**Radio-controlled four-wheel snow plough**

**Who and why**
- Caretakers and small contractors clear paths and yards before dawn, now with shovels or petrol walk-behind machines. They want to stand aside and steer by radio.
- We sell through dealers, who must be able to change wear parts with hand tools.

**Work**
- Clear at least 1,000 mm with the blade straight.
- Cast snow to either side at 20° or more, leaving no snow in the path of its own wheels.
- Push 900 N on packed snow (grip 0.5), at 5 km/h or more.
- Carry the blade 150 mm clear of the ground with 20 kg of snow stuck to it. Follow dips 25 mm below wheel level.
- Pass hidden slab edges of 10 mm at a slow 0.4 m/s, and survive taller ones.
- Work 1.5 hours at a mean push of 450 N and 1.5 m/s.

**Limits**
- With the blade straight: 1,350 mm wide, 2,050 mm long, 700 mm high. Turn round within 3 m.
- 210 kg at most, for dealers' ramps.
- 24 V system, 2,500 W continuous, to suit dealers' test equipment.
- Runs on the 4.00-8 tiller tyres that dealers stock: 400 mm across, 112 mm wide, 8 inch bead seat.

**Conditions and safety**
- −20 °C, wet snow, slush and road salt.
- Stays put on a 20% slope without power, yet can be freed and pushed by hand.
- Emergency stop on the machine to ISO 13850; it also stops when the radio signal is lost.

**Business**
- 200 a year.
- Works cost €7,000 at most; special tooling €10,000 at most in all.
- We have our own sheet-metal, machining, welding, paint and assembly shops. Regional suppliers offer castings, forgings, mouldings, pressings, gears, springs, rubber parts and circuit boards.

The designer's answer:

**What 900 N asks of the machine**

My mass estimate is 160 kg. I size the loads for 184 kg, because welds, cables and fittings always add up: 184 × 9.81 × 0.5 = 902 N, the brief's push. Each wheel must then give 900/4 × 0.2 m = 45 N m. The worst case for the plough is the same force at one end of the cutting edge, 565 mm off centre. It twists the blade's mounting with 509 N m.

**Turning within 3 m**

A steered front axle at 35° on my 880 mm wheelbase turns about a point 1,257 mm from the middle of the rear axle. The blade's corner then sweeps a circle of about 4.9 m. Driving the two sides equally fast in opposite directions turns the machine about its own middle, and the corner sweeps 2.66 m. The price is scrub. On dry tarmac at a grip of 0.8, a wheel can ask for up to 451 N × 0.8 × 0.2 m = 72 N m for a short time, before it slips.

One motor a side with chains would save two motors, but chains would run in salted slush. I give each wheel its own sealed drive. There is no suspension, so on rough ground one wheel can go light.

**40:1 at each wheel**

A 500 W motor gives 1.6 N m at 3,000 rpm. A 40:1 worm at about 60% efficiency would leave 38 N m, too little. Two spur stages, 14:112 and 16:80, give 1.6 × 40 × 0.92 = 58.9 N m. I count on 58 N m, and on 116 N m at peak current. At 75 rpm the machine does 5.7 km/h.

At peak the slow stage sees about 820 MPa of tooth contact stress, so the gears are case-hardened 16MnCr5. The outer 6205 bearing carries a static wheel load of 451 N × 178/65.5 = 1.2 kN, against a dynamic rating near 14 kN. A 2 N m spring-applied brake on each motor holds 80 N m at the wheel. A handle at the tail frees all four through two Bowden cables. Left latched on a slope, it would let the machine run away, so it springs back and sets the brakes when let go.

**Lifting a blade that must also rest on the ground**

An actuator pinned straight to the push frame would hold the blade off dips and take every blow in its screw. Instead it turns a crank, and the push frame hangs by a pin in the crank's curved slot. The blade can ride up 20° on its own. When it is lifted, horns on the push arms meet the frame sooner.

Plough and snow ask for about 35 kg × 9.81 × 0.46 m + 20 kg × 9.81 × 0.56 m = 268 N m. The actuator gives 2,000 N × 0.242 m = 484 N m, and its screw holds without power.

**Casting aside without leaving a strip**

A pivot back at the push beam, over 500 mm behind the edge, would shift a blade angled 25° by more than 200 mm sideways and uncover one wheel. I put the pivot 127 mm behind the edge, so the shift is 54 mm. The edge then reaches 458 mm on its short side; the tyre's tread ends at 455 mm.

A 13.8 mm pin locks the angle 88 mm from the pivot. The corner load puts 509/0.088 = 5.8 kN on it, or 39 MPa in shear. Angling is done by hand, which saves a second actuator.

**Hidden slab edges**

At full speed the machine carries ½ × 184 × 1.57² = 227 J. A rigid blade that stops it in 10 mm takes 23 kN. So the blade hinges low on the swivel and folds forward up to 100°, held upright by two springs of 490 N each. With the plough's weight on the edge I expect it to trip at about 930 N. That is only 3% above the working push, so hard pushing may trip it, and the stronger springs asked for below must widen that margin too.

Stretched to 1,360 N, the springs throw the blade back onto two 40 mm rubber buffers, with an estimated 5.3 kN on each. Swivel, deck, inner ribs and buffer lugs are S355 for that blow.

The skin is 2.5 mm steel. A 30 mm square tube backs the edge: 900 N × 384 mm on its 1,815 mm³ gives 190 MPa with no help from skin or edge. The edge is 90 × 6 mm wear steel on eight M10 bolts, and can be turned end for end. Two skids on M16 stems set its height.

**Frame and cover at 200 a year**

The tooling limit rules out pressings and die casting: a die for the gear case alone would use it up several times over. So flat parts are laser-cut and bent, and the frame is 40 × 40 × 2 tube welded to 5 mm drive plates. The gear case is sand-cast in A356, with 5 mm walls, 2° of draft and its joint face and bores milled. The lid is milled from plate. Rim halves are spun over a mandrel and welded in pairs.

The cover is 1.2 mm sheet, with an open bed behind the ridge. A dam leads melt water past the switches to two corner spouts.

**Energy in frost**

The duty asks for (450 N push + about 90 N rolling) × 1.5 m/s = 810 W, or about 1,160 W from the battery at 70% efficiency. That is 1.74 kWh in 1.5 hours. A 25.6 V, 100 Ah pack holds 2.56 kWh. In lead-acid it would weigh about 73 kg instead of 21 kg and bring the machine to 236 kg. I buy a lithium iron phosphate pack with a heater and set it low between the axles.

**Leads, stops and melt water**

The drivers, contactor, fuses and control board share a welded aluminium box over the battery, with glands in its walls and a gasket under its lid. One hybrid cable runs to each motor's plug. The light's lead lies in a loop, so the cover can be lifted before it is unplugged. A 150 A fuse sits on the battery's pole.

The stop button has two channels. One cuts the contactor, the actuator's relays and the brake feed; the other disables the motor drivers. Loss of radio opens the first.

Motors, brakes, actuator, battery, drivers, bearings, seals and tyres are bought.

**Building and mending it**

The frame is welded and painted, then takes the push frame, actuator and switches. Gear units are built on the bench from the lid outward and bolted on. Battery, tested electronics box, cover, blade and wheels follow. The trip springs are hooked in slack and drawn up by eye bolts. Later, edge, skids, wheels and clipped hinge pins come off with hand tools.

**Check against the brief**

- Cleared width: met, 1,130 mm at the ground.
- Casting aside: the angle is met, 25°. A clear path for the wheels is missed when all play adds up: the lift hinges' 2.5 mm and the trip hinges' 1 mm to the side, and the lock pin's, about 2 mm at the edge's end, use up the 3 mm to spare beside the tread. Shims must take up the hinges' play before this is tested.
- Push: missed at my estimated mass. The drives are strong enough, 58 N m against 50 N m with the 90 N of rolling, but the grip gives 902 N only at 184 kg, and 785 N at 160 kg. Ballast must bring the tyres' load to 900/0.5 = 1,800 N with the blade resting on its edge. But the lift hinge stands 150 mm above the edge, so the push also presses the blade down: (35 × 9.81 × 0.46 + 900 × 0.15)/0.63 = 465 N rests on the edge, and the machine would have to weigh (1,800 + 465)/9.81 = 231 kg. A lower hinge and a spring from the frame must cut the 465 N to 200 N, for about 204 kg in all, too close to 210 kg to claim before it is weighed; stronger trip springs must make up for the weight taken off the edge. Speed: 5.7 km/h without wheel slip, but at the limit of grip 12% of slip would bring it down to the 5 km/h asked, so it is to be measured under full push.
- Carrying height: met with the blade straight, 170 mm under the skids. Missed with it angled 25°, 111 mm under the trailing skid, because the swivel tilts with the lifted push frame. The actuator needs a longer stroke, to lift that skid 39 mm more; its post, the horns and the room under the cover have to be worked out again, and the nose must go back, or the trip springs' eye bolts would hit its light. The 20 kg of snow is met.
- Dips: met with the blade straight, 32 mm; missed at the trailing end when it is angled 25°, 11 mm, because the leading end lands first in a 25 mm dip. The blade must be able to tilt sideways until both ends rest on the ground, yet not sag when it is carried.
- Slab edges: missed with the blade angled, since its leading corner is likely to stall and slew the machine at 0.4 m/s. The edge must be split into short sections that each fold back on springs to pass 10 mm, tested for snow that they leave before the wheels. Straight, I expect it to pass 13 mm and to be stopped by 25 mm, which trials at 0.4 m/s must show. The driver lifts the blade for these. Survival is to be tested.
- Running time: to be tested in frost.
- Size: met, 1,200 × 1,842 × 615 mm. Turning: met with the blade straight, 2.66 m. Angled, it works out at 2.99 m, too close to the limit to claim before a test.
- Mass: met without ballast, 160 kg by estimate and 184 kg as the loads assume. With it, about 204 kg, too close to the limit to claim; to be weighed, and the loads checked again for it.
- Power: to be tested. At their rating the motors take 4 × 25 A × 24 V = 2,400 W, and brakes, light and contactor 56 W. The 44 W left may not cover the drivers' losses, so their current limit must be set to keep the whole under 2,500 W. The lift adds 60 W for seven seconds.
- Tyres: met, 4.00-8, 400 mm across and 112 mm wide, on a 203.2 mm (8 inch) bead seat.
- Slope: met, 1,600 N of braking against 354 N, or 392 N with ballast, where the ground grips. Freeing by hand is provided; how hard the freed machine is to push, with one hand holding the sprung handle 372 mm above the ground, is to be tested.
- Stops, cold, slush and salt: to be tested. ISO 13850 also asks for yellow behind the red stop button, where the panel is black; a yellow plate must go under it.
- Hand tools: met for edge, skids, buffers, springs and wheels.
- Works cost and tooling: not costed; both must be, against €7,000 and €10,000, before release. The castings, laser-cut parts and spun rims serve the tooling limit; angling by hand serves the works cost.

I haven't yet put the lower hinge with its spring, the stronger trip springs, the ballast, the longer stroke with the nose set back, the sideways tilt, the split edge, the shims and the yellow plate into the model that follows. They hold up its release for sale, not for trials.

design.py (build123d, millimetres) builds the pieces and their assembly, and ends with product, the parts list, where each made piece names the folder of its shop programs. Its other words: bodies: what moves as one, the first standing still; joins: how the copies of a body hold; joints: a tree, each at 0 in the pose drawn; stops: copies that meet at the end of a range; loops: pins that close a linkage; couples: gears, screws, belts and cables; rolls: how it runs on the floor; springs: their two ends; cables: drawn only; order: each copy with the way it comes from, and how far; show: about six seconds of the product at work; along: threaded on before the wire is fixed; yearly: how many are made in a year; spec: the ratings, loads, sizes and flows of such a product; drives: what moves each axis; tools: tool points with their payload. Part 1 of 4:

FILE: design.py
"""Radio-controlled four-wheel snow plough: skid steering, one geared motor a wheel, and a blade that lifts, floats, angles and trips."""

from functools import cache
from math import acos, atan2, cos, degrees, dist, hypot, pi, radians, sin, tan

from build123d import *


# ---- Stock
SKIN, SHEET, THICK, PLATE, HEAVY = 1.2, 2, 3, 5, 8  # steel sheet and plate
SKIN_BEND = 2  # inside radius in the cover; thicker sheet bends at its own thickness, unless a radius is named
EDGE_BREAK = 0.3  # the cut edges of long metal blanks are brushed to this radius before bending, welding and coating; they are drawn square
TUBE, TUBE_WALL, TUBE_CORNER = 40, 2, 4  # square tube of the frames
SILL, VENT_D = 25, 6
CLEAR = {3: 3.4, 4: 4.5, 5: 5.5, 6: 6.6, 8: 9, 10: 11, 12: 13.5, 16: 17.5}  # ISO 273
PITCH = {3: 0.5, 4: 0.7, 5: 0.8, 6: 1, 8: 1.25, 10: 1.5, 12: 1.75, 16: 2}
CLINCH_HOLE, STANDOFF_HOLE = {6: 8.7}, {3: 4.2, 4: 7.1}
WASHERS, LARGE_WASHER = {6: (6.4, 12, 1.6), 10: (10.5, 20, 2)}, (6.4, 18, 1.6)  # ISO 7089 and ISO 7093: bore, outside, thickness
LEAD = 0.5  # lead-in chamfer
STUD_SLOT = 4  # between the centres of a slot over a weld stud
SLIP, RUN = 0.04, 0.2  # play of a slip fit and of a greased pin, off the shaft
TIGHT, EASY, SHRUNK = 0.01, 0.015, 0.03  # a bearing's seat on its shaft, k6, and in aluminium, H7; a gear's seat, s6

# ---- Wheels
WHEELBASE, TRACK = 880, 806
TYRE_R, TYRE_W, LUG_H, LUG_W, LUGS, LUG_SWEEP = 200, 112, 13, 20, 13, 40
BEAD_R, BEAD_GRIP = 101.6, 2.1  # 8 inch bead seat, and how much smaller the tyre's beads are
RIM_R, RIM_T, RIM_DEPTH, RIM_DISC_R, RIM_WELL, RIM_BORE = 111, 2, 40, 80, 19, 54.5
BOLT_CIRCLE, WHEEL_BOLTS = 104, 8
VALVE_D, VALVE_TURN = 11.5, 112.5
HUB_D, HUB_NECK_D, HUB_BACK, HUB_NOSE, HUB_RECESS_D, HUB_FLOOR = 54, 44, 44, 9, 37, 2
STAR_T, STAR_SKIM, STAR_ARM_R, STAR_HOLLOW_R = 10, 0.5, 11, 8
AXLE_WASHER_D, AXLE_WASHER_T = HUB_RECESS_D - 1, HUB_NOSE - HUB_FLOOR

# ---- Cover, on its inner faces
FLANK_Y = 310
FLANK_IN = FLANK_Y - SKIN
TAIL_X, TAIL_Z = -555, 524
RIDGE_X, RIDGE_Y, RIDGE_Z, BONNET_SLOPE = -48, 208, 614, 10.8
CHEEK_X, NOSE_Y, CHEEK_ANGLE = 580, 150, 45
NOSE_X = CHEEK_X + (FLANK_IN - NOSE_Y) * tan(radians(CHEEK_ANGLE))
NOSE_FOOT, SILL_TOP = 302, 322
CHIN_DROP, CHIN_INSET, CHIN_CUT = 70, 45, 60
ARCH_R, ARCH_Z = 110, 288
BED_Z, BED_LIP, BED_SPOUT, LIP_GAP = 478, 12, 56, 4  # open bed between the two sails
LIGHT_Z, LIGHT_H, LIGHT_WING, LENS_T = 404, 40, 180, 3
LED_H, LED_T, LED_PLUG_Y, LED_PLUG_L, WINDOW_H, WINDOW_MARGIN = 24, 8, 70, 30, 16, 15
STAY_XS, STAY_W, STAY_SCREW_Z, STAY_SCREW_PITCH = (-222, 296), 34, 374, 18
BED_SCREW_X, BED_SCREW_Y, BED_HOLE = -535, 230, 8

# ---- Frame
RAIL_Y, RAIL_BOTTOM, RAIL_TOP, RAIL_LIP, PAN_HALF = 292, 112, 218, 26, 213
EAR_Y, EAR_Z = 316, (145, 230)  # ends of the bulkheads
FIN_Y, FIN_BACK, FIN_TOE_X, FIN_TOE_Z, FIN_KNEE_X = 298, -322, -345, 62, -258
SILL_HALF = 325
LONG_Y, LONG_Z, LONG_FRONT = 190, 270, 545
TAIL_FACE = TAIL_X + SKIN + 0.5
LONG_REAR = TAIL_FACE + SHEET
TAIL_FLANGE = 32
TIE_Z, PLATE_WINDOW, PLATE_WINDOW_Z, STOP_PAD_W = 155, (116, 48), 12, 46
POST_X, POST_Z, FORK_GAP = 305, 440, 22  # anchor of the actuator
CROSS_XS = (LONG_REAR + TUBE / 2 + 4, POST_X, LONG_FRONT - TUBE / 2 - 4)
MOUNT_Y = LONG_Y + TUBE / 2 + PLATE  # face that carries the gear units
SOCKET_X, SOCKET_Y, SOCKET_TOP, BLOCK_W, BLOCK_H, CAP_D, CAP_H = -32, -354, 301, 60, 37, 84, 10
CAP_THREAD, CAP_PITCH, CAP_SPIGOT, CAP_TAPPED, CAP_HOLLOW_D, RECESS, DRAIN_D = 36, 1.5, 10, 11.5, 26, 14, 5
CAP_RING, CAP_NECK_D, CAP_NECK_L, CAP_SEAT_D = (32, 2.5), 33, 3.5, 37  # O-ring, squeezed 20%
SOCKET_THREAD, SOCKET_PITCH, SOCKET_THREAD_L, SOCKET_TAPPED, BLOCK_FLOOR = 20, 1.5, 7, 9, 3
SOCKET_CABLE_Z, SOCKET_GLAND, GLAND_PITCH, GLAND_TAPPED = 11, 16, 1.5, 11
BLOCK_SCREW_X, BLOCK_SCREW_Z, BLOCK_TAPPED = 21, 14, 18

# ---- Gear unit: z runs outward from the joint of case and lid, y up from the axle
LID_T = 16
PARTING_Y = MOUNT_Y + LID_T
WHEEL_Z = TRACK / 2 - PARTING_Y
FAST = dict(module=1, pinion=14, wheel=112, backlash=0.1)  # off each gear's teeth, with room for what the quench moves them
SLOW = dict(module=2, pinion=16, wheel=80, backlash=0.15)
SHIFT = 0.3  # plus on the pinions, minus on the wheels
LAY_V = SLOW["module"] * (SLOW["pinion"] + SLOW["wheel"]) / 2
MOTOR_V = LAY_V + FAST["module"] * (FAST["pinion"] + FAST["wheel"]) / 2
ROOM_R, ROOM_TOP_R, ROOM_DEPTH, CASE_WALL, CASE_FLANGE, CASE_FLANGE_T, DRAFT = 85, 75, 46, 5, 22, 10, 2
CASE_TOP, PAD_TOP, NOSE_TOP, NOSE_D = 52, 54, 78, 66
SEAT_Z, SPOT_D = CASE_FLANGE_T - 2, 14
SCREW_LINE = 14  # from the room to the screws
MOUNT_ANGLES, CASE_SCREW_ANGLES, DOWEL_ANGLES, DOWEL_D, DOWEL_SEAT = (10, 170, 215, 325), (90, 180, 270, 360), (50, 243), 6, 5.98
DOWEL_SLOT = 1  # between the centres of the case's slot for the upper dowel
END_PLAY, RELIEF = 0.4, 1  # behind an outer ring, and behind the inner ring
BEARINGS = {"6205": (25, 52, 15, 33.6), "6005": (25, 47, 12, 32), "6002": (15, 32, 9, 20.4)}  # bore, outside, width, inner ring
AXLE_D, COLLAR_D, COLLAR_L, SLEEVE_D = 25, 31, 8, 32
OUTER_BEARING_Z, SEAL_D, SEAL_W, SEAL_LIP_D = 52, 47, 7, 43
GEAR_Z, GEAR_W, GEAR_HUB_D, GEAR_HOLES, GEAR_HOLE_D, GEAR_HOLE_CIRCLE = 22, 20, 44, 6, 38, 98
LAY_D, LAY_COLLAR_D, PINION_Z, PINION_W, LAY_BEARING_Z = 15, 20, 20, 24, 47
LAY_SEAT_D, LAY_SHOULDER_D, LAY_GEAR_Z, LAY_GEAR_W, LAY_HOLE_D, LAY_HOLE_CIRCLE = 18, 24, 2, 14, 24, 66
BREATHER_AT, BREATHER_THREAD, BREATHER_PITCH = (55, 135), 8, 1
GEAR_CAP_D, GEAR_CAP_T, GEAR_CAP_SPIGOT_D, GEAR_CAP_CIRCLE = 120, 7, 44, 96
KEYS = {"Gear key": (8, 7, 28, 4, 3.3), "Hub key": (8, 7, 36, 4, 3.3), "Lay key": (6, 6, 14, 3.5, 2.8)}  # DIN 6885: width, height, length, depth in shaft and hub
GEAR_KEY_Z, HUB_KEY_Z, LAY_KEY_Z = 25, WHEEL_Z - 23, 8
AXLE_THREAD_L = 26
MOTOR_SQUARE, MOTOR_D, MOTOR_L, MOTOR_FLANGE_T, MOTOR_CIRCLE, MOTOR_SPIGOT_D = 90, 86, 110, 10, 104, 30  # 90 mm motor frame
MOTOR_PLUG_Z, MOTOR_PLUG_H, PLUG_THREAD, PLUG_THREAD_L, PLUG_REACH = -86, 88, 40, 10, 70
BRAKE_D, BRAKE_L, BRAKE_CIRCLE = 78, 36, 66
LEVER_EYE, LEVER_END, LEVER_PIN_D, LEVER_SWING = 56, 62, 6, 11  # the brake's hand release, from the motor's axis

# ---- Plough, drawn lowered: x forward and z up from the lift hinge
HINGE_X, HINGE_Z, LIFTED = 555, 150, 18
BLADE_W, BLADE_T = 1200, 2.5  # angled, it still sweeps the track of both tyres
BLADE_R, BLADE_CENTRE, BLADE_SLOPE, BLADE_LEAN, BLADE_FOOT, BLADE_LIP = 90, (566, 81), 54, 35, 223, 40
BLADE_CORNER_R, CLIP_IN, CLIP_UP = 50, 35, 68
EDGE_T, EDGE_H, EDGE_OUT, EDGE_BEVEL, EDGE_LAND = 6, 90, 28, 40, 1
EDGE_BOLTS, EDGE_BOLT_PITCH, EDGE_BOLT_UP = 8, 150, EDGE_H / 2
BLADE_BEAM, BLADE_BEAM_UP, BLADE_BEAM_HALF = 30, 58, 550
PIN_D, PIN_HEAD_D, PIN_HEAD_T, LUG_R, CLEVIS_D = 16, 22, 4, 24, 10
CLIPS = {12: (23, 1.3), 8: (16, 1)}  # DIN 6799 by groove: outside, thickness
BOSS_D, BOSS_L, BUSH_D, BUSH_L, BUSH_FLANGE_T = 30, 37, 18, 12, 1
HINGE_PLAY, HINGE_LUG_R = 2.5, 20  # the play each side of a boss takes up what the weldments stray
HINGE_GAP = BOSS_L + 2 * BUSH_FLANGE_T + 2 * HINGE_PLAY
ARM_Y = MOUNT_Y - PLATE - HINGE_GAP / 2
DECK_TOP, DECK_REAR, DECK_NOSE_R, BEAM_X = -40, 389, 24, 90
BEAM_Z = DECK_TOP - PLATE - TUBE / 2
BRACE_Y, BRACE_ANGLE, BRACE_L = 155, 15, 400
CRANK_PIN = (83, 234)
FLOAT_R, FLOAT_ANGLE, FLOAT_RANGE = 120, 10, 20  # the pin by which the push frame hangs in the crank
HORN_R, HORN_LIFT = 10, LIFTED + 2.5  # the push arms' horns meet the frame at this lift
PIVOT_X, GUIDE_R, LOCK_R, ANGLE = 502, 50, 88, 25  # the pivot stands close behind the edge, so the angled blade hardly shifts sideways
SWIVEL_HALF, SWIVEL_X, SWIVEL_T, SWIVEL_BEND, EAR_R, EAR_GAP, EAR_RELIEF_R = 172, (460, 524), HEAVY, 16, 19, 1, 7
SWIVEL_BUSH_D, SWIVEL_BUSH_FLANGE_D, SWIVEL_BUSH_FLANGE_T, SWIVEL_PLAY, SWIVEL_BOLT_HOLE = 20, 36, 4, 0.4, 12.5
LOCK_D, LOCK_STEM_D, LOCK_STEM_HOLE, LOCK_SLEEVE_D, LOCK_SPIGOT_D, LOCK_SLEEVE_H = 14, 8, 8.5, 24, 20, 45
LOCK_NOSE, LOCK_SHOULDER, LOCK_LIFT, LOCK_SPRING_L, LOCK_SPRING_BORE = -16, 13, 9, 26, 12  # from the swivel's top
LOCK_SPRING = dict(wire=1, outer=11, active_coils=7, free_length=34)
TRIP_AT, TRIP = (531, -80), 100  # tripped, the foot leans 63 degrees over an obstacle, and slides up it like a runner
INNER_RIB_Y, OUTER_RIB_Y, RIB_DEPTH, RIB_HEEL = SWIVEL_HALF + EAR_GAP + HEAVY / 2, 450, 30, 7
SPRING_Y, ANCHOR_AT, EYE_AT = INNER_RIB_Y + HEAVY / 2 + 35.5, (498, -66), (380, 115)
ANCHOR_D, ANCHOR_NECK_D, ANCHOR_NECK_W, ANCHOR_HEAD = 20, 14, 10, 6
EYE_D, EYE_DROP, EYE_BOLT_L, SPRING_LUG_W = 10, 18, 50, 40
TRIP_SPRING = dict(wire=7.5, outer=60, active_coils=14, free_length=215, initial_tension=300)  # close-wound, so that its eye bolt alone draws it up to 490 N; with the plough's weight on its edge, the blade trips at 930 N
BUFFER_X, BUFFER_Y, BUFFER_D, BUFFER_H, BUFFER_THREAD, BUFFER_STUD_L = 425, 156, 40, 40, 8, 23  # the blade rests on two rubber buffers, which catch it when it springs back
BUFFER_LUG_Z, BUFFER_LUG_W, LEAN_BACK = DECK_TOP + SWIVEL_T + BUFFER_H, 44, 10  # the ribs leave room for the blade to lean back on its buffers
SKID_X, SKID_Y, SKID_TAB_Z, SKID_TAB_R, SKID_D, SKID_H, SKID_THREAD, SKID_STEM_L = 518, OUTER_RIB_Y - 27, -80, 20, 70, 22, 16, 95
ACTUATOR_SHUT, ACTUATOR_STROKE = 255, 100

# ---- Electrics
BATTERY, MAT_T, PAD_T, PAD_SQUEEZE, PAD_L, PAD_CORNER = (420, 240, 220), 3, 10, 3, 170, 4
BATTERY_Z = RAIL_BOTTOM + SHEET + MAT_T
BATTERY_TOP = BATTERY_Z + BATTERY[2]
POLE_X, POLE_YS, POLE_D, POLE_H = -185, (45, -32), 24, 16  # plus, minus
MAIN_FUSE, BOOT_T, BOOT_GRIP, LEAD_D, MINUS_LEAD_Z = (26, 24, 28), 2, 0.4, 10, 9
STRAP_XS, STRAP_W, STRAP_MOUNT_Y = (-100, 180), 40, 95
STRAP_TOP = BATTERY_TOP + PAD_T - PAD_SQUEEZE + PLATE
BOBBIN_D, BOBBIN_H = 20, 20
BOX_X, BOX, BOX_FLANGE, BOX_SCREW_OUT, BOX_SCREW_PITCH = 40, (360, 300, 92), 20, 11, 110
GASKET_T, GASKET_W, LID_POST_L, LID_SKIRT = 6, 9, 6, 14  # the lid stops on its posts, with the foam squeezed by a third
BOX_Z = STRAP_TOP + BOBBIN_H
LOW, HIGH = 22, 57  # the two rows of glands above the box's underside
GLAND_SIZES = {12: (15, 22, 6.5), 16: (19, 25, 10.5), 20: (24, 30, 14)}  # by thread: across flats, length, bore
GLANDS = {  # wall, place along it, height, thread
    "rear right motor": ("rear", -95, LOW, 20), "rear left motor": ("rear", 95, LOW, 20), "minus": ("rear", POLE_YS[1], HIGH, 16),
    "plus": ("rear", 10, HIGH, 16), "front right motor": ("front", -95, LOW, 20), "front left motor": ("front", 95, LOW, 20),
    "socket": ("right", -112, HIGH, 16), "charge": ("rear", -63, LOW, 12), "chopper": ("left", -90, HIGH, 16),
    "stop": ("rear", -70, HIGH + 14, 12), "aerial": ("rear", 63, LOW, 12), "actuator": ("front", -28, HIGH, 12), "light": ("front", 28, HIGH, 12)}
PORTS = {**GLANDS, "vent": ("front", 0, LOW, 12)}
DRIVER, DRIVER_Y, DRIVER_HOLES = (125, 70, 32), 98, (105, 80)
CONTACTOR_AT, CONTACTOR_HOLES = (-130, 10), 64
FUSES_AT, FUSES, FUSE_HOLES = (-38, 0), (60, 90, 63), 72
RECEIVER_AT = (-115, 66)
DIODE_AT, DIODE, DIODE_HOLES = (-118, -63), (44, 36, 24), 56
CHOPPER_Y, CHOPPER, CHOPPER_HOLES = 238, (200, 50, 45), 220
BOARD_AT, BOARD, BOARD_T, BOARD_HOLES, STANDOFF_L = (92, 0), (140, 100), 1.6, (128, 88), 10
PLUGS = {  # sockets on the control board
    "supply": (-58, 2), "stop": (-58, -24), "coil": (-58, 24), "receiver": (-32, 42), "left driver": (0, 42),
    "right driver": (-20, -42), "pilot": (-42, -42), "actuator": (60, -28), "light": (60, 28)}
ISOLATOR_Z, STOP_AT, AERIAL_AT = 372, (-70, 436), (63, 436)
ISOLATOR_DEPTH, ISOLATOR_STUD_Y, ISOLATOR_STUD, PANEL_SCREW_Y = 40, 16, 18, 28
RELEASE_AT, RELEASE, RELEASE_BUSH_D, RELEASE_SHAFT_D, RELEASE_NECK, RELEASE_SQUARE = (-150, 372), (72, 50, 40), 22, 12, 20, 8
HANDLE_L, HANDLE_T, HANDLE_TURN, BOWDEN_PITCH = 70, 12, 90, 20


# ---- Geometry that follows from the sizes
def polar(r, angle, centre=(0, 0)):
    return centre[0] + r * cos(radians(angle)), centre[1] + r * sin(radians(angle))


def on_bonnet(x, y):
    return Vector(x, y, RIDGE_Z - (x - RIDGE_X) * tan(radians(BONNET_SLOPE)))


def round_room(angle, out=SCREW_LINE):
    """A place on the case's flange: the upper half lies about the layshaft, the lower about the axle."""
    return polar(ROOM_TOP_R + out, angle, (0, LAY_V)) if 0 < angle < 180 else polar(ROOM_R + out, angle)


def on_foot(up, behind=0):
    """A place on the blade's straight foot, from the cutting edge's tip and from the skin's face."""
    start = polar(BLADE_R + behind, 270 - BLADE_SLOPE, BLADE_CENTRE)
    return polar(BLADE_FOOT - up, -BLADE_SLOPE, start)


def on_lip(up, behind=0):
    return polar(up, 90 - BLADE_LEAN, polar(BLADE_R + behind, 180 - BLADE_LEAN, BLADE_CENTRE))


def untripped(x, z, trip=TRIP):
    """Where the point of the blade rests that comes to (x, z) at this trip."""
    return tuple(Vector(x - TRIP_AT[0], z - TRIP_AT[1]).rotate(Axis.Z, trip) + Vector(TRIP_AT))[:2]


def tripped(x, z):
    return tuple(Vector(x - TRIP_AT[0], z - TRIP_AT[1]).rotate(Axis.Z, -TRIP) + Vector(TRIP_AT))[:2]


def on_spring_lug(ahead):
    """A place on the lug's underside, from its eye bolt; the lug lies square to the spring."""
    return polar(ahead, SPRING_LINE - 90, polar(EYE_DROP, SPRING_LINE, EYE_AT))


def on_brace(x):
    return BRACE_Y - (x - BEAM_X - TUBE / 2) * tan(radians(BRACE_ANGLE))


def on_horn(ahead, up):
    """A place on the push arm, from the middle of the stop pad's face when the horn lies on it."""
    return tuple(Vector(LONG_FRONT + PLATE - HINGE_X + ahead, LONG_Z - HINGE_Z + up).rotate(Axis.Z, -HORN_LIFT))[:2]


def grid(a, b, centre=(0, 0)):
    return [(centre[0] + i * a / 2, centre[1] + j * b / 2) for i in (-1, 1) for j in (-1, 1)]


MOUNT_HOLES = [round_room(a) for a in MOUNT_ANGLES]
CASE_SCREWS = [round_room(a) for a in CASE_SCREW_ANGLES]
DOWELS = [round_room(a) for a in DOWEL_ANGLES]
UPPER_DOWEL, LOWER_DOWEL = DOWELS
DOWEL_LINE = degrees(atan2(UPPER_DOWEL[1] - LOWER_DOWEL[1], UPPER_DOWEL[0] - LOWER_DOWEL[0]))
MOTOR_SCREWS = [polar(MOTOR_CIRCLE / 2, a, (0, MOTOR_V)) for a in (45, 135, 225, 315)]
GEAR_CAP_SCREWS = [polar(GEAR_CAP_CIRCLE / 2, a) for a in (45, 135, 225, 315)]
BRAKE_SCREWS = [polar(BRAKE_CIRCLE / 2, a) for a in (30, 150, 270)]
RIM_HOLES = [polar(BOLT_CIRCLE / 2, k * 360 / WHEEL_BOLTS) for k in range(WHEEL_BOLTS)]
EDGE_BOLT_YS = [(k - (EDGE_BOLTS - 1) / 2) * EDGE_BOLT_PITCH for k in range(EDGE_BOLTS)]
STAY_SCREW_XS = [x + s * STAY_SCREW_PITCH / 2 for x in STAY_XS for s in (-1, 1)]
LOCK_HOLES = [polar(LOCK_R, 180 + a, (PIVOT_X, 0)) for a in (-ANGLE, 0, ANGLE)]
FLOAT_PIN = polar(FLOAT_R, FLOAT_ANGLE)
SPRING_LINE = degrees(atan2(EYE_AT[1] - ANCHOR_AT[1], EYE_AT[0] - ANCHOR_AT[0]))
BLADE_TUBE_AT = on_lip(SILL / 2, BLADE_T + SILL / 2)
BLADE_BEAM_AT = on_foot(BLADE_BEAM_UP + BLADE_BEAM / 2, BLADE_T + BLADE_BEAM / 2)
BOX_STUDS = [*(p for s in (-1, 1) for p in grid(*DRIVER_HOLES, (0, s * DRIVER_Y))),
             *((CONTACTOR_AT[0], CONTACTOR_AT[1] + s * CONTACTOR_HOLES / 2) for s in (-1, 1)),
             *((x + s * apart / 2, y) for (x, y), apart in ((FUSES_AT, FUSE_HOLES), (DIODE_AT, DIODE_HOLES)) for s in (-1, 1))]
PANEL_SCREWS = [(y + s * PANEL_SCREW_Y, z) for y, z in ((0, ISOLATOR_Z), RELEASE_AT) for s in (-1, 1)]
CHOPPER_STUDS = [(s * CHOPPER_HOLES / 2, CHOPPER_Y) for s in (-1, 1)]
BOBBINS = [(x, s * STRAP_MOUNT_Y) for x in STRAP_XS for s in (-1, 1)]
BOX_SCREWS = [*grid(BOX[0] + 2 * BOX_SCREW_OUT, BOX_SCREW_PITCH), *(p for n in (1, 3) for p in grid(n * BOX_SCREW_PITCH, BOX[1] + 2 * BOX_SCREW_OUT))]
SEATS = {name: outside + EASY for name, (_, outside, _, _) in BEARINGS.items()}
SLEEVE_Z = OUTER_BEARING_Z + BEARINGS["6205"][2]
TRIP_SPRING_L = dist(ANCHOR_AT, EYE_AT) + (ANCHOR_NECK_D + TRIP_SPRING["wire"]) / 2  # from wire to wire of its hooks: one goes round the anchor's neck, one through the eye
UP = (Align.CENTER, Align.CENTER, Align.MIN)
DOWN = (Align.CENTER, Align.CENTER, Align.MAX)


# ---- Sketch and sheet-metal features
def outline(*corners):
    """The face inside a string pulled anticlockwise round circles (x, y, r): no r is a sharp corner, a negative one a hollow."""
    corners = [(*c, 0)[:3] for c in corners]
    runs = []
    for (x0, y0, r0), (x1, y1, r1) in zip(corners, corners[1:] + corners[:1]):
        side = degrees(atan2(y1 - y0, x1 - x0) - acos((r0 - r1) / hypot(x1 - x0, y1 - y0)))
        runs.append((polar(r0, side, (x0, y0)), polar(r1, side, (x1, y1))))
    with BuildSketch(mode=Mode.PRIVATE) as face:
        with BuildLine():
            for run, following, corner in zip(runs, runs[1:] + runs[:1], corners[1:] + corners[:1]):
                line = Line(*run)
                if corner[2]:
                    TangentArc(run[1], following[0], tangent=line % 1)
        make_face()
    return face.sketch


def turned(*profile):
    """The half section through (diameter, z) for a revolve about z."""
    with BuildSketch(Plane.XZ, mode=Mode.PRIVATE) as section:
        Polygon(*[(d / 2, z) for d, z in profile], align=None)
    return section.sketch


def fold(plane, a, b, angle, t, r=None):
    """Bends a flange to the left of the edge a-b of a sheet on plane, upward if angle is positive. Gives the flange's plane: x along the edge from its middle, y along the flange."""
    a, b, r = plane.from_local_coords(a), plane.from_local_coords(b), r or t
    edge = Plane((a + b) / 2, x_dir=b - a, z_dir=plane.z_dir)
    axis = Axis(edge.from_local_coords((0, 0, t + r if angle > 0 else -r)), edge.x_dir * (1 if angle > 0 else -1))
    with BuildSketch(Plane(edge.origin + edge.z_dir * t / 2, x_dir=edge.x_dir, z_dir=edge.y_dir), mode=Mode.PRIVATE) as cut:
        Rectangle((b - a).length, t)
    revolve(cut.sketch, axis, abs(angle))
    turn = Axis((0, 0, 0), axis.direction)
    return Plane(axis.position + (edge.origin - axis.position).rotate(turn, abs(angle)), x_dir=edge.x_dir, z_dir=edge.z_dir.rotate(turn, abs(angle)))


def flange(plane, width, length, t):
    with BuildSketch(plane, mode=Mode.PRIVATE) as face:
        Rectangle(width, length, align=(Align.CENTER, Align.MIN))
    extrude(face.sketch, t, dir=plane.z_dir)


def flat(plane, *points):
    return [tuple(plane.to_local_coords(Vector(p)))[:2] for p in points]


def setback(angle, r=SKIN_BEND):
    return r * tan(radians(angle / 2))


def holes(plane, places, d, depth=PLATE):
    """Through holes in a sheet on plane."""
    with BuildSketch(plane, mode=Mode.PRIVATE) as pattern:
        with Locations(*places):
            Circle(d / 2)
    extrude(pattern.sketch, depth, dir=plane.z_dir, mode=Mode.SUBTRACT)


def curved_slot(centre, r, start, sweep, pin_d):
    """A slot whose ends stop a pin at both ends of its sweep."""
    short = degrees(RUN / r)
    with BuildSketch(mode=Mode.PRIVATE) as slot:
        with BuildLine(mode=Mode.PRIVATE) as track:
            CenterArc(centre, r, start + short, sweep - 2 * short)
        SlotArc(track.edge(), pin_d + 2 * RUN)
    return slot.sketch


def tube_section(size=TUBE):
    with BuildSketch(mode=Mode.PRIVATE) as section:
        RectangleRounded(size, size, TUBE_CORNER)
        RectangleRounded(size - 2 * TUBE_WALL, size - 2 * TUBE_WALL, TUBE_CORNER - TUBE_WALL, mode=Mode.SUBTRACT)
    return section.sketch


def tip_diameter(stage, which):
    return stage["module"] * (stage[which] + 2 + 2 * (SHIFT if which == "pinion" else -SHIFT))


def teeth(stage, which):
    """A spur gear's face: 20 degree involutes, a tooth on +x."""
    m, z, x = stage["module"], stage[which], SHIFT if which == "pinion" else -SHIFT
    alpha = radians(20)
    base, tip = m * z / 2 * cos(alpha), tip_diameter(stage, which) / 2
    root = tip - 2.25 * m
    half_pitch = (m * (pi / 2 + 2 * x * tan(alpha)) - stage["backlash"]) / (m * z) + tan(alpha) - alpha
    half = lambda r: degrees(half_pitch - tan(acos(min(base / r, 1))) + acos(min(base / r, 1)))
    start = root + 0.3 * m
    flank = [(r, half(r)) for r in (start + (tip - start) * k / 3 for k in range(4))]
    foot = min(half(start) + degrees(0.22 * m / root), 170 / z)
    edges = []
    for at in (k * 360 / z for k in range(z)):
        rise, fall = ([Vector(polar(r, at + side * a)) for r, a in flank[::-side]] for side in (-1, 1))
        edges += [Edge.make_line(polar(root, at - foot), rise[0]), Edge.make_spline(rise), Edge.make_three_point_arc(rise[-1], polar(tip, at), fall[0]),
                  Edge.make_spline(fall), Edge.make_line(fall[-1], polar(root, at + foot)), Edge.make_line(polar(root, at + foot), polar(root, at + 360 / z - foot))]
    return Face(Wire(edges))


def keyway(key, bore):
    """The broached groove in a hub, on +x."""
    width, _, _, _, depth = KEYS[key]
    with BuildSketch(mode=Mode.PRIVATE) as groove:
        Rectangle(bore / 2 + depth, width, align=(Align.MIN, Align.CENTER))
    return groove.sketch


def key_seat(key, shaft, z):
    """The milled pocket in a shaft, on +x."""
    width, height, length, depth, _ = KEYS[key]
    with BuildSketch(Plane((shaft / 2 - depth, 0, z), x_dir=(0, 0, 1), z_dir=(1, 0, 0)), mode=Mode.PRIVATE) as pocket:
        SlotOverall(length, width)
    extrude(pocket.sketch, height, mode=Mode.SUBTRACT)


# ---- Cover: folded panels, TIG welded along their corners and ground
def make_bonnet():
    plane = Plane(on_bonnet(RIDGE_X, 0), x_dir=on_bonnet(1, 0) - on_bonnet(0, 0), z_dir=(sin(radians(BONNET_SLOPE)), 0, cos(radians(BONNET_SLOPE))))
    half = [(RIDGE_X, RIDGE_Y), (CHEEK_X, FLANK_IN), (NOSE_X, NOSE_Y)]
    with BuildPart() as bonnet:
        with BuildSketch(plane):
            Polygon(*flat(plane, *[on_bonnet(x, -y) for x, y in half], *[on_bonnet(x, y) for x, y in half[::-1]]), align=None)
        extrude(amount=SKIN)
    return bonnet.part


def sail():
    """The facet that leans in from the right flank to the ridge: its three corners and its outward normal."""
    tail, cheek, ridge = Vector(TAIL_X, -FLANK_IN, TAIL_Z), on_bonnet(CHEEK_X, -FLANK_IN), on_bonnet(RIDGE_X, -RIDGE_Y)
    return tail, cheek, ridge, (cheek - tail).cross(ridge - tail).normalized()


def make_right_flank():
    tail, cheek, ridge, normal = sail()
    plane = Plane.XZ.offset(FLANK_IN)
    angle = normal.get_angle(plane.z_dir)
    drop, along = Vector(0, 0, setback(angle)), (cheek - tail).normalized()
    blunt = 12  # the sail's two points are cut short, and closed by the weld
    with BuildPart() as flank:
        with BuildSketch(plane):
            Polygon((TAIL_X, SILL_TOP), (WHEELBASE / 2, SILL_TOP), (WHEELBASE / 2, NOSE_FOOT), (CHEEK_X, NOSE_FOOT), *flat(plane, cheek - drop, tail - drop), align=None)
            with Locations((-WHEELBASE / 2, ARCH_Z), (WHEELBASE / 2, ARCH_Z)):
                Circle(ARCH_R, mode=Mode.SUBTRACT)
            with Locations(*[(x, STAY_SCREW_Z) for x in STAY_SCREW_XS]):
                Circle(CLINCH_HOLE[6] / 2, mode=Mode.SUBTRACT)
        extrude(amount=SKIN)
        start, end = tail - drop + along * blunt / 2, cheek - drop - along * blunt
        top = fold(plane, *flat(plane, start, end), -angle, SKIN, SKIN_BEND)
        half = (end - start).length / 2
        with BuildSketch(top):
            Polygon((-half, 0), (half, 0), (half, SKIN), *flat(top, ridge), (-half, SKIN), align=None)
        extrude(amount=SKIN)
    return flank.part


def make_left_flank():
    with BuildPart() as flank:
        add(mirror(make_right_flank(), Plane.XZ, mode=Mode.PRIVATE))
    return flank.part


NOSE_FLAT = NOSE_Y - setback(CHEEK_ANGLE)  # half of the front between its bends


def make_nose():
    plane = Plane.YZ.offset(NOSE_X)
    brow = on_bonnet(NOSE_X, 0).Z
    with BuildPart() as nose:
        with BuildSketch(plane):
            Polygon((-NOSE_FLAT, NOSE_FOOT), (NOSE_FLAT, NOSE_FOOT), (NOSE_FLAT, brow), (-NOSE_FLAT, brow), align=None)
            with Locations((0, LIGHT_Z)):
                SlotOverall(2 * (NOSE_FLAT - WINDOW_MARGIN), WINDOW_H, mode=Mode.SUBTRACT)
        extrude(amount=SKIN)
        for s in (-1, 1):
            cheek = fold(plane, *[(s * NOSE_FLAT, z) for z in (brow, NOSE_FOOT)[::s]], -CHEEK_ANGLE, SKIN, SKIN_BEND)
            half = s * (brow - NOSE_FOOT) / 2
            with BuildSketch(cheek):
                Polygon(*[(-half, 0), (half, 0), *flat(cheek, (CHEEK_X, s * FLANK_IN, NOSE_FOOT), on_bonnet(CHEEK_X, s * FLANK_IN))][::s], align=None)
                with Locations((flat(cheek, (0, 0, LIGHT_Z))[0][0], LIGHT_WING / 2)):
                    SlotOverall(LIGHT_WING - 2 * WINDOW_MARGIN, WINDOW_H, rotation=90, mode=Mode.SUBTRACT)
            extrude(amount=SKIN)
    return nose.part


def make_chin():
    low, mitre = NOSE_FOOT - CHIN_DROP, CHIN_INSET * tan(radians(CHEEK_ANGLE / 2))
    plane = Plane((NOSE_X, 0, NOSE_FOOT), x_dir=(0, 1, 0), z_dir=(CHIN_DROP, 0, -CHIN_INSET))
    inward, along = Vector(*polar(-1, CHEEK_ANGLE)), Vector(*polar(1, CHEEK_ANGLE + 90))
    top, bottom = Vector(NOSE_X, NOSE_Y, NOSE_FOOT), Vector(NOSE_X - CHIN_INSET, NOSE_Y - mitre, low)
    far_top = Vector(CHEEK_X, FLANK_IN, NOSE_FOOT)
    far_bottom = far_top + inward * CHIN_INSET - along * CHIN_CUT - Vector(0, 0, CHIN_DROP)
    angle = plane.z_dir.get_angle(-inward * CHIN_DROP - Vector(0, 0, CHIN_INSET))
    crease = (bottom - top).normalized()
    back = crease.cross(plane.z_dir) * setback(angle)
    ends = [top + back + crease * 0.5, bottom + back]
    side = lambda p, s: Vector(p.X, s * p.Y, p.Z)
    with BuildPart() as chin:
        with BuildSketch(plane):
            Polygon(*flat(plane, *[side(p, -1) for p in ends], *ends[::-1]), align=None)
        extrude(amount=SKIN)
        for s in (-1, 1):
            wing = fold(plane, *flat(plane, *[side(p, s) for p in ends[::s]]), -angle, SKIN, SKIN_BEND)
            half = s * (ends[1] - ends[0]).length / 2
            with BuildSketch(wing):
                Polygon(*[(-half, 0), (half, 0), *flat(wing, side(far_bottom, s), side(far_top, s))][::s], align=None)
            extrude(amount=SKIN)
    return chin.part


def make_bed():
    """Floor of the open bed, with the wall under the ridge. A dam over the switches leads melt water to a spout at each rear corner"""
    tail, _, _, normal = sail()
    plane, half = Plane.XY.offset(BED_Z), FLANK_IN
    front, rear = RIDGE_X - SKIN_BEND, TAIL_X + SKIN + SKIN_BEND
    under_sail = lambda y: tail.Z - (normal.X * (RIDGE_X + SKIN - tail.X) + normal.Y * (-y - tail.Y)) / normal.Z
    with BuildPart() as bed:
        with BuildSketch(plane):
            Polygon((rear, -half), (front, -half), (front, half), (rear, half), align=None)
            with Locations((BED_SCREW_X, -BED_SCREW_Y), (BED_SCREW_X, BED_SCREW_Y)):
                Circle(BED_HOLE / 2, mode=Mode.SUBTRACT)
        extrude(amount=SKIN)
        wall = fold(plane, (front, half), (front, -half), 90, SKIN, SKIN_BEND)
        with BuildSketch(wall):
            rise = [(half, under_sail(half) - 0.4 - wall.origin.Z), (RIDGE_Y, on_bonnet(RIDGE_X + SKIN, 0).Z - wall.origin.Z)]
            Polygon((-half, 0), (half, 0), *rise, *[(-y, z) for y, z in rise[::-1]], align=None)
        extrude(amount=SKIN)
        dam = half - BED_SPOUT - LIP_GAP
        for start, end, angle in ((-half, BED_SPOUT - half, -90), (-dam, dam, 90), (half - BED_SPOUT, half, -90)):
            flange(fold(plane, (rear, start), (rear, end), angle, SKIN, SKIN_BEND), end - start, BED_LIP - SKIN_BEND, SKIN)
    return bed.part


def make_light_lens():
    plane = Plane((NOSE_X + SKIN, 0, LIGHT_Z), x_dir=(0, 1, 0), z_dir=(1, 0, 0))
    with BuildPart() as lens:
        with BuildSketch(plane):
            Rectangle(2 * NOSE_FLAT, LIGHT_H)
        extrude(amount=LENS_T)
        for s in (-1, 1):
            wing = fold(plane, (s * NOSE_FLAT, s * LIGHT_H / 2), (s * NOSE_FLAT, -s * LIGHT_H / 2), -CHEEK_ANGLE, LENS_T, SKIN_BEND + SKIN)
            flange(wing, LIGHT_H, LIGHT_WING, LENS_T)
    return lens.part


def make_led_strip():
    end = polar(LIGHT_WING - 4, 90 + CHEEK_ANGLE, (NOSE_X, NOSE_Y))
    with BuildPart() as strip:
        with BuildSketch(Plane.XY.offset(LIGHT_Z - LED_H / 2)):
            with BuildLine():
                FilletPolyline((end[0], -end[1]), (NOSE_X, -NOSE_Y), (NOSE_X, NOSE_Y), end, radius=2 * LED_T)
                offset(amount=LED_T, side=Side.LEFT)
            make_face()
        extrude(amount=LED_H, dir=(0, 0, 1))
        with Locations(Plane((NOSE_X - LED_T, LED_PLUG_Y, LIGHT_Z), z_dir=(-1, 0, 0))):  # its keyed plug
            Cylinder(7, LED_PLUG_L, align=UP)
    return strip.part


# ---- Wheel: z outward from its middle plane
def rim_line():
    """The face of a rim half that lies toward the tyre, as (radius, z)."""
    with BuildLine(mode=Mode.PRIVATE) as line:
        FilletPolyline((RIM_BORE / 2, 0), (RIM_DISC_R, 0), (BEAD_R - 1, RIM_WELL), (BEAD_R, RIM_DEPTH - 1), (RIM_R, RIM_DEPTH + 1), radius=6)
    return Wire(line.edges())


def rim_section():
    with BuildSketch(Plane.XZ, mode=Mode.PRIVATE) as section:
        with BuildLine():
            add(rim_line())
            offset(amount=RIM_T, side=Side.LEFT)
        make_face()
    return section.sketch


def valve_plane():
    """On the tyre's side of the well's slope, z into the dish."""
    run = BEAD_R - 1 - RIM_DISC_R
    return Plane((*polar(RIM_DISC_R + run / 2, VALVE_TURN), RIM_WELL / 2), z_dir=(*polar(-RIM_WELL, VALVE_TURN), run))


def make_rim_half():
    with BuildPart() as rim:
        revolve(rim_section(), Axis.Z)
        holes(Plane.XY, RIM_HOLES, CLEAR[8], RIM_T)
        holes(valve_plane().offset(-1), [(0, 0)], VALVE_D, RIM_T + 3)
    return rim.part


def make_tyre():
    w, crown, ply = TYRE_W / 2, TYRE_R - LUG_H, 6
    toe, waist, shoulder = (BEAD_R - 0.7 - BEAD_GRIP, RIM_WELL + 8), (RIM_R + 20, w - 5), (crown - 9, w - 14)
    knee = LUG_SWEEP * 0.2
    bar = [(-LUG_W * 0.7, w + 1), (knee - LUG_W * 0.6, w * 0.55), (LUG_SWEEP + 4, -9), (LUG_SWEEP + LUG_W, -3), (knee + LUG_W * 0.6, w * 0.65), (LUG_W * 0.7, w + 1)]
    with BuildPart(mode=Mode.PRIVATE) as lugs:
        for k in range(2 * LUGS):  # left and right by turns
            s = (-1) ** k
            with BuildSketch(Plane.YZ.rotated((0, 0, (k + 0.5) * 180 / LUGS)).offset(TYRE_R / 2)):
                Polygon(*[(u, s * z) for u, z in bar[::s]], align=None)
        extrude(amount=TYRE_R / 2 + 5)
        with BuildSketch(Plane.XZ):
            with BuildLine():
                ThreePointArc((TYRE_R - 12, 4 - w), (TYRE_R, 0), (TYRE_R - 12, w - 4))
                Polyline((TYRE_R - 12, w - 4), (crown - 22, w - 0.5), (crown - 42, w - 8), (crown - 42, 8 - w), (crown - 22, 0.5 - w), (TYRE_R - 12, 4 - w))
            make_face()
        revolve(axis=Axis.Z, mode=Mode.INTERSECT)
    with BuildPart() as tyre:
        with BuildSketch(Plane.XZ):  # the carcass
            with BuildLine():
                for s in (-1, 1):
                    side = [toe, (BEAD_R - BEAD_GRIP, RIM_DEPTH - 6), (BEAD_R + 3, RIM_DEPTH - 0.8), (RIM_R + 0.5, RIM_DEPTH + 1), (RIM_R + 3, RIM_DEPTH + 5), (RIM_R + 14, w - 7), (RIM_R + 16, w - 4), waist]
                    Polyline(*[(r, s * z) for r, z in side])
                    ThreePointArc((waist[0], s * waist[1]), (crown - 32, s * (w - 3)), (shoulder[0], s * shoulder[1]))
                ThreePointArc((shoulder[0], -shoulder[1]), (crown, 0), shoulder)
                Line((toe[0], -toe[1]), toe)
            make_face()
        revolve(axis=Axis.Z)
        add(lugs.part)
        with BuildSketch(Plane.XZ):  # the air in its tube
            with BuildLine():
                air = toe[1] - 2
                for s in (-1, 1):
                    ThreePointArc((BEAD_R + 4, s * air), (crown - 42, s * (w - 4 - ply)), (shoulder[0] - ply, s * (shoulder[1] - ply)))
                ThreePointArc((shoulder[0] - ply, ply - shoulder[1]), (crown - ply, 0), (shoulder[0] - ply, shoulder[1] - ply))
                Polyline((BEAD_R + 4, air), (RIM_DISC_R, air), (RIM_DISC_R, -air), (BEAD_R + 4, -air))
            make_face()
        revolve(axis=Axis.Z, mode=Mode.SUBTRACT)
    return tyre.part


def make_valve():
    with BuildPart() as valve:
        revolve(turned((0, -2), (VALVE_D, -2), (VALVE_D, RIM_T + 1), (8, 10), (8, 15), (9.5, 15), (9.5, 24), (0, 24)), Axis.Z)
    return valve.part


# ---- Blade: x, z as the lowered plough, y across
def foot_plane(behind=BLADE_T):
    """The blade's foot: x across, y up from the cutting edge's tip, z out of its face."""
    x, z = on_foot(0, behind)
    return Plane((x, 0, z), x_dir=(0, 1, 0), z_dir=(sin(radians(BLADE_SLOPE)), 0, cos(radians(BLADE_SLOPE))))


def clipped(up):
    """Half the blade's width in its clipped corner."""
    return BLADE_W / 2 - CLIP_IN * (1 - up / CLIP_UP)


def make_blade_skin():
    plane, half = foot_plane(), BLADE_W / 2
    side = [(clipped(EDGE_OUT), EDGE_OUT), (half, CLIP_UP), (half, BLADE_FOOT)]
    with BuildPart() as skin:
        with BuildSketch(plane):
            Polygon(*side, *[(-y, up) for y, up in side[::-1]], align=None)
        extrude(amount=BLADE_T)
        holes(plane, [(y, EDGE_BOLT_UP) for y in EDGE_BOLT_YS], CLEAR[10], BLADE_T)
        lip = fold(plane, (-half, BLADE_FOOT), (half, BLADE_FOOT), 90 - BLADE_SLOPE + BLADE_LEAN, BLADE_T, BLADE_R)
        with BuildSketch(lip):
            with BuildLine():
                for s in (-1, 1):
                    TangentArc((s * (half - BLADE_CORNER_R), BLADE_LIP), (s * half, 0), tangent=(s, 0))
                Line((-half, 0), (half, 0))
                Line((BLADE_CORNER_R - half, BLADE_LIP), (half - BLADE_CORNER_R, BLADE_LIP))
            make_face()
        extrude(amount=BLADE_T, dir=lip.z_dir)
    return skin.part


def cutting_edge_blank():
    """Lies on the skin's foot, and follows its clipped corners; it is turned end for end when its lower side is worn."""
    end = [(clipped(0), 0), (clipped(EDGE_BOLT_UP), EDGE_BOLT_UP), (clipped(0), EDGE_H)]
    with BuildPart() as blank:
        with BuildSketch():
            Polygon(*end, *[(-y, up) for y, up in end[::-1]], align=None)
        extrude(amount=EDGE_T)
        holes(Plane.XY, [(y, EDGE_BOLT_UP) for y in EDGE_BOLT_YS], CLEAR[10], EDGE_T)
    return blank.part


def make_cutting_edge():
    rise = EDGE_T - EDGE_LAND
    run = rise / tan(radians(EDGE_BEVEL))
    with BuildPart() as edge:
        add(cutting_edge_blank())
        with BuildSketch(Plane.YZ):  # both bevels lie on the side toward the ground
            Polygon((0, 0), (run, 0), (0, rise), align=None)
            Polygon((EDGE_H, 0), (EDGE_H, rise), (EDGE_H - run, 0), align=None)
        extrude(amount=BLADE_W / 2, both=True, mode=Mode.SUBTRACT)
    return edge.part


def make_blade_beam():
    with BuildPart() as beam:  # backs the edge from end to end; it is open, and drains
        extrude(tube_section(BLADE_BEAM), BLADE_BEAM_HALF, both=True)
    return beam.part


def behind_blade():
    """All that lies in front of the skin's back, to be cut from what is welded to it."""
    return outline(on_foot(-20, BLADE_T), on_lip(BLADE_LIP + 200, BLADE_T), (*BLADE_CENTRE, BLADE_R + BLADE_T))


def rib_toe():
    """The corners of a rib's lower end, which lies behind and on the blade's beam."""
    low, high, back = BLADE_BEAM_UP + TUBE_CORNER, BLADE_BEAM_UP + BLADE_BEAM, BLADE_T + BLADE_BEAM
    return [on_foot(*corner) for corner in ((low, back + RIB_HEEL), (low, back), (high, back), (high, 0))]


def make_outer_rib():
    shoulder = [(*on_lip(up, BLADE_T + SILL - TUBE_CORNER), TUBE_CORNER + 4) for up in (SILL - TUBE_CORNER, TUBE_CORNER)]
    with BuildPart() as rib:  # its shoulder closes the blade's tube
        with BuildSketch():
            add(outline(*rib_toe(), on_lip(SILL + 4, 0), *shoulder, (*polar(RIB_DEPTH - 5, 195, BLADE_CENTRE), BLADE_R), (SKID_X - 18, SKID_TAB_Z - 2, 10)))
            add(behind_blade(), mode=Mode.SUBTRACT)
            with Locations(BLADE_TUBE_AT):
                Circle(VENT_D / 2, mode=Mode.SUBTRACT)
        extrude(amount=PLATE)
    return rib.part


def make_inner_rib():
    """Its horn carries the spring's lug, and its spur the buffer's. The spring's anchor swings between its two hollows, and meets the lower at full trip"""
    r, back, hollow = ANCHOR_D / 2, BLADE_T + SILL, 34
    spur, sole = BUFFER_X - BUFFER_LUG_W / 2, BUFFER_LUG_Z + HEAVY
    horn, outward = on_spring_lug(-SPRING_LUG_W / 2 - 4), degrees(atan2(ANCHOR_AT[1] - TRIP_AT[1], ANCHOR_AT[0] - TRIP_AT[0]))
    shoulder, heel = (polar(r, outward, polar(r, outward + side, ANCHOR_AT)) for side in (-90, 90))
    with BuildPart() as rib:
        with BuildSketch():
            add(outline(*rib_toe(), on_lip(0, 0), on_lip(0, back), on_lip(SILL - TUBE_CORNER, back), on_spring_lug(SPRING_LUG_W / 2 + 4), horn, polar(-12, SPRING_LINE, horn),
                        (spur - 6, sole + 54, -hollow), (spur, sole + 8), (spur, sole), (spur + BUFFER_LUG_W + 20, sole - 12, -12), untripped(*shoulder, -LEAN_BACK),
                        (*untripped(*ANCHOR_AT, -LEAN_BACK), -r), (*TRIP_AT, LUG_R), (*untripped(*ANCHOR_AT), -r), untripped(*heel)))
            add(behind_blade(), mode=Mode.SUBTRACT)
            with Locations(TRIP_AT):
                Circle(PIN_D / 2, mode=Mode.SUBTRACT)
        extrude(amount=HEAVY)
    return rib.part


BLADE_TUBE_HALF = OUTER_RIB_Y - PLATE / 2


def make_blade_tube():
    with BuildPart() as tube:  # ties the heads of all four ribs
        extrude(tube_section(SILL), BLADE_TUBE_HALF, both=True)
    return tube.part


def make_spring_lug():
    """Origin on the eye bolt; its wide end lies on the inner rib's horn"""
    root, half = INNER_RIB_Y - HEAVY / 2 - 5 - SPRING_Y, SPRING_LUG_W / 2
    with BuildPart() as lug:
        with BuildSketch():
            add(outline((0, 0, half - 4), (-half, root), (half, root)))
            Circle(CLEAR[10] / 2, mode=Mode.SUBTRACT)
        extrude(amount=HEAVY)
    return lug.part


def make_buffer_lug():
    """Origin on the buffer's stud; its wide end lies under the inner rib's spur"""
    root, half = INNER_RIB_Y + HEAVY / 2 + 3 - BUFFER_Y, BUFFER_LUG_W / 2
    with BuildPart() as lug:
        with BuildSketch():
            add(outline((0, 0, BUFFER_D / 2), (half, root), (-half, root)))
            Circle(CLEAR[BUFFER_THREAD] / 2, mode=Mode.SUBTRACT)
        extrude(amount=HEAVY)
    return lug.part


def make_buffer():
    """Origin under the lug."""
    with BuildPart() as buffer:
        Cylinder(BUFFER_D / 2, BUFFER_H, align=UP)
        shank(BUFFER_THREAD, BUFFER_STUD_L)
    return buffer.part


def make_skid_tab():
    reach = OUTER_RIB_Y - PLATE / 2 - SKID_Y
    with BuildPart() as tab:
        with BuildSketch():
            add(outline((0, 0, SKID_TAB_R), (SKID_TAB_R, reach), (-SKID_TAB_R, reach)))
            Circle(CLEAR[SKID_THREAD] / 2, mode=Mode.SUBTRACT)
        extrude(amount=PLATE)
    return tab.part


def make_skid():
    with BuildPart() as skid:
        revolve(turned((0, 0), (SKID_D - 26, 0), (SKID_D, 7), (SKID_D, 11), (32, 14), (30, SKID_H), (0, SKID_H)), Axis.Z)
        Cylinder(SKID_THREAD / 2, SKID_H, align=UP, mode=Mode.SUBTRACT)
    return skid.part

def make_trip_spring():
    with BuildPart() as spring:
        Cylinder(TRIP_SPRING["outer"] / 2, TRIP_SPRING_L, align=UP)
        Cylinder(TRIP_SPRING["outer"] / 2 - TRIP_SPRING["wire"], TRIP_SPRING_L, align=UP, mode=Mode.SUBTRACT)
    return spring.part


# ---- Swivel and push frame
def make_swivel():
    """Origin: on the underside, at the pivot. Its ears hang down to the trip pins and the springs' anchors, and are hollowed where the blade's beam swings up. The buffers land on its rear corners."""
    rear, front, half = SWIVEL_X[0] - PIVOT_X, SWIVEL_X[1] - PIVOT_X, SWIVEL_HALF - SWIVEL_T - SWIVEL_BEND
    beam = tripped(*on_foot(BLADE_BEAM_UP + BLADE_BEAM - TUBE_CORNER, BLADE_T + BLADE_BEAM - TUBE_CORNER))
    wing = [(front, half, 0), (rear, half, 0), (*polar(EAR_RELIEF_R + 1, 160, (rear, half)), -EAR_RELIEF_R), (BUFFER_X - PIVOT_X - 2, BUFFER_Y, BUFFER_D / 2 + 2)]
    with BuildPart() as swivel:
        with BuildSketch():
            add(outline(*wing, (10 - LOCK_R, 0, 34), *[(x, -y, r) for x, y, r in wing[::-1]]))
            Circle((SWIVEL_BUSH_D + RUN) / 2, mode=Mode.SUBTRACT)
            add(curved_slot((0, 0), GUIDE_R, 180 - ANGLE, 2 * ANGLE, SWIVEL_BUSH_D), mode=Mode.SUBTRACT)
            with Locations((-LOCK_R, 0)):
                Circle((LOCK_SPIGOT_D + RUN) / 2, mode=Mode.SUBTRACT)
        extrude(amount=SWIVEL_T)
        for s in (-1, 1):
            ear = fold(Plane.XY, *[(x, s * half) for x in (rear, front)[::s]], -90, SWIVEL_T, SWIVEL_BEND)
            trip, hollow, anchor = flat(ear, *[(x - PIVOT_X, 0, z - DECK_TOP) for x, z in (TRIP_AT, beam, ANCHOR_AT)])
            run = s * (front - rear) / 2
            with BuildSketch(ear):
                add(outline(*[(-run, 0), (run, 0), (*trip, EAR_R), (*hollow, -TUBE_CORNER - 3), (*anchor, EAR_R)][::s]))
                with Locations(trip, anchor):
                    Circle(PIN_D / 2, mode=Mode.SUBTRACT)
            extrude(amount=SWIVEL_T, dir=ear.z_dir)
    return swivel.part


def make_spring_anchor():
    """z = 0 on the swivel's ear, inside which its spigot is welded. It stops the blade at full trip, and the spring's hook swings in its neck."""
    spigot, low, neck = PIN_D - RUN, -SWIVEL_T - 4, SPRING_Y - SWIVEL_HALF - ANCHOR_NECK_W / 2
    head = neck + ANCHOR_NECK_W
    with BuildPart() as anchor:
        revolve(turned((0, low), (spigot - 2 * LEAD, low), (spigot, low + LEAD), (spigot, 0), (ANCHOR_D, 0), (ANCHOR_D, neck), (ANCHOR_NECK_D, neck), (ANCHOR_NECK_D, head), (ANCHOR_D, head),
                       (ANCHOR_D, head + ANCHOR_HEAD - LEAD), (ANCHOR_D - 2 * LEAD, head + ANCHOR_HEAD), (0, head + ANCHOR_HEAD)), Axis.Z)
    return anchor.part


def make_swivel_bush():
    body = SWIVEL_T + SWIVEL_PLAY
    top, bore = body + SWIVEL_BUSH_FLANGE_T, SWIVEL_BOLT_HOLE
    with BuildPart() as bush:
        revolve(turned((bore, 0), (SWIVEL_BUSH_D - 2 * LEAD, 0), (SWIVEL_BUSH_D, LEAD), (SWIVEL_BUSH_D, body), (SWIVEL_BUSH_FLANGE_D, body),
                       (SWIVEL_BUSH_FLANGE_D, top - LEAD), (SWIVEL_BUSH_FLANGE_D - 2 * LEAD, top), (bore, top)), Axis.Z)
    return bush.part


def make_lock_sleeve():
    """z = 0 on the swivel's top."""
    low, step, seat = 0.5 - SWIVEL_T, LOCK_SHOULDER + LOCK_LIFT, LOCK_SHOULDER + LOCK_SPRING_L
    with BuildPart() as sleeve:
        revolve(turned((LOCK_D, low), (LOCK_SPIGOT_D - 2 * LEAD, low), (LOCK_SPIGOT_D, low + LEAD), (LOCK_SPIGOT_D, 0), (LOCK_SLEEVE_D, 0), (LOCK_SLEEVE_D, LOCK_SLEEVE_H - 1),
                       (LOCK_SLEEVE_D - 2, LOCK_SLEEVE_H), (LOCK_STEM_HOLE, LOCK_SLEEVE_H), (LOCK_STEM_HOLE, seat), (LOCK_SPRING_BORE, seat), (LOCK_SPRING_BORE, step), (LOCK_D, step)), Axis.Z)
    return sleeve.part


def make_lock_pin():
    d, top = LOCK_D - RUN, LOCK_SLEEVE_H + 12
    with BuildPart() as pin:  # M8 at the top for its knob
        revolve(turned((0, LOCK_NOSE), (d - 2, LOCK_NOSE), (d, LOCK_NOSE + 2), (d, LOCK_SHOULDER), (LOCK_STEM_D, LOCK_SHOULDER), (LOCK_STEM_D, top - 1), (LOCK_STEM_D - 2, top), (0, top)), Axis.Z)
    return pin.part


def make_lock_spring():
    with BuildPart() as spring:
        Cylinder(LOCK_SPRING["outer"] / 2, LOCK_SPRING_L, align=UP)
        Cylinder(LOCK_SPRING["outer"] / 2 - LOCK_SPRING["wire"], LOCK_SPRING_L, align=UP, mode=Mode.SUBTRACT)
    return spring.part


def make_knob():
    with BuildPart() as knob:  # DIN 319 E, with a steel bush M8
        with Locations((0, 0, 13)):
            Sphere(16)
        split(bisect_by=Plane.XY)
        Cylinder(8 / 2, 12, align=UP, mode=Mode.SUBTRACT)
    return knob.part


BEAM_HALF = ARM_Y - PLATE / 2


def make_deck():
    """Joins the braces' front ends, and carries the swivel."""
    side = [(x, on_brace(x), 12) for x in (DECK_REAR + 12, PIVOT_X - 22)]
    with BuildPart() as deck:
        with BuildSketch():
            add(outline(*[(x, -y, r) for x, y, r in side], (PIVOT_X, 0, DECK_NOSE_R), *side[::-1]))
            with Locations((PIVOT_X, 0), (PIVOT_X - GUIDE_R, 0)):
                Circle(SWIVEL_BOLT_HOLE / 2, mode=Mode.SUBTRACT)
            with Locations(*LOCK_HOLES):
                Circle((LOCK_D + 0.5) / 2, mode=Mode.SUBTRACT)
        extrude(amount=PLATE)
    return deck.part


def make_push_beam():
    with BuildPart() as beam:
        extrude(tube_section(), BEAM_HALF, both=True)
    return beam.part


def make_push_brace():
    with BuildPart() as brace:
        extrude(tube_section().moved(Pos(0, 0, -TUBE)), BRACE_L + TUBE)
        split(bisect_by=Plane.XY.rotated((0, BRACE_ANGLE, 0)))
    return brace.part


def make_push_arm():
    edge = TUBE / 2 - 4
    with BuildPart() as arm:  # its horn stops the floating blade short of the cover
        with BuildSketch():
            add(outline((0, 0, LUG_R), (BEAM_X - edge, BEAM_Z - edge, 10), (BEAM_X + edge, BEAM_Z - edge, 10), (BEAM_X + edge, BEAM_Z + edge + 8, 10),
                        (BEAM_X, 30, -45), (*on_horn(HORN_R, 0), HORN_R), (*on_horn(-40, -TUBE / 2 - 4), -40)))
            Circle((BOSS_D + RUN) / 2, mode=Mode.SUBTRACT)
            with Locations((BEAM_X, BEAM_Z)):  # vents and drains the beam
                Circle(4, mode=Mode.SUBTRACT)
        extrude(amount=PLATE)
    return arm.part


def make_pivot_boss():
    h = BOSS_L / 2
    with BuildPart() as boss:
        revolve(turned((BUSH_D + 2 * LEAD, -h), (BOSS_D - 2 * LEAD, -h), (BOSS_D, LEAD - h), (BOSS_D, h - LEAD), (BOSS_D - 2 * LEAD, h), (BUSH_D + 2 * LEAD, h), (BUSH_D, h - LEAD), (BUSH_D, LEAD - h)), Axis.Z)
    return boss.part


def make_bush():
    with BuildPart() as bush:
        bore = PIN_D + 0.1  # as sold
        revolve(turned((bore, -BUSH_L), (BUSH_D, -BUSH_L), (BUSH_D, 0), (BUSH_D + 6, 0), (BUSH_D + 6, BUSH_FLANGE_T), (bore, BUSH_FLANGE_T)), Axis.Z)
    return bush.part


def make_crank_plate():
    with BuildPart() as plate:  # the push frame hangs at the slot's lower end, and rides up in it when the blade floats
        with BuildSketch():
            add(outline((0, 0, LUG_R), (*FLOAT_PIN, 16), (*polar(FLOAT_R, FLOAT_ANGLE + FLOAT_RANGE), 16), (CRANK_PIN[0] + 66, 136, -60), (*CRANK_PIN, 15), (-30, 130, -60)))
            add(curved_slot((0, 0), FLOAT_R, FLOAT_ANGLE, FLOAT_RANGE, CLEVIS_D - RUN), mode=Mode.SUBTRACT)
            Circle((BOSS_D + RUN) / 2, mode=Mode.SUBTRACT)
            with Locations(CRANK_PIN):
                Circle(CLEVIS_D / 2, mode=Mode.SUBTRACT)
        extrude(amount=PLATE)
    return plate.part


def make_float_lug():
    top, front = BEAM_Z + TUBE / 2, BEAM_X + TUBE / 2
    with BuildPart() as lug:  # lies on the beam's top and front
        with BuildSketch():
            add(outline((front - TUBE + TUBE_CORNER, top), (front, top), (front, top - 30), (front + 12, top - 30), (*FLOAT_PIN, 15)))
            with Locations(FLOAT_PIN):
                Circle(CLEVIS_D / 2, mode=Mode.SUBTRACT)
        extrude(amount=PLATE)
    return lug.part


def pin_with_clip(d, grip, groove):
    """A headed pin along -z, grooved for a DIN 6799 clip."""
    head, width = d + PIN_HEAD_D - PIN_D, CLIPS[groove][1] + 0.05
    d, end = d - RUN, -grip - width - 4
    with BuildPart() as pin:
        revolve(turned((0, end), (d - 2, end), (d, end + 1), (d, -grip - width), (groove, -grip - width), (groove, -grip), (d, -grip), (d, 0), (head, 0),
                       (head, PIN_HEAD_T - LEAD), (head - 2 * LEAD, PIN_HEAD_T), (0, PIN_HEAD_T)), Axis.Z)
    return pin.part


HINGE_GRIP, TRIP_GRIP, CLEVIS_GRIP = HINGE_GAP + 2 * PLATE + 1, SWIVEL_T + 2 * EAR_GAP + HEAVY + 0.5, FORK_GAP + 2 * PLATE + 0.5
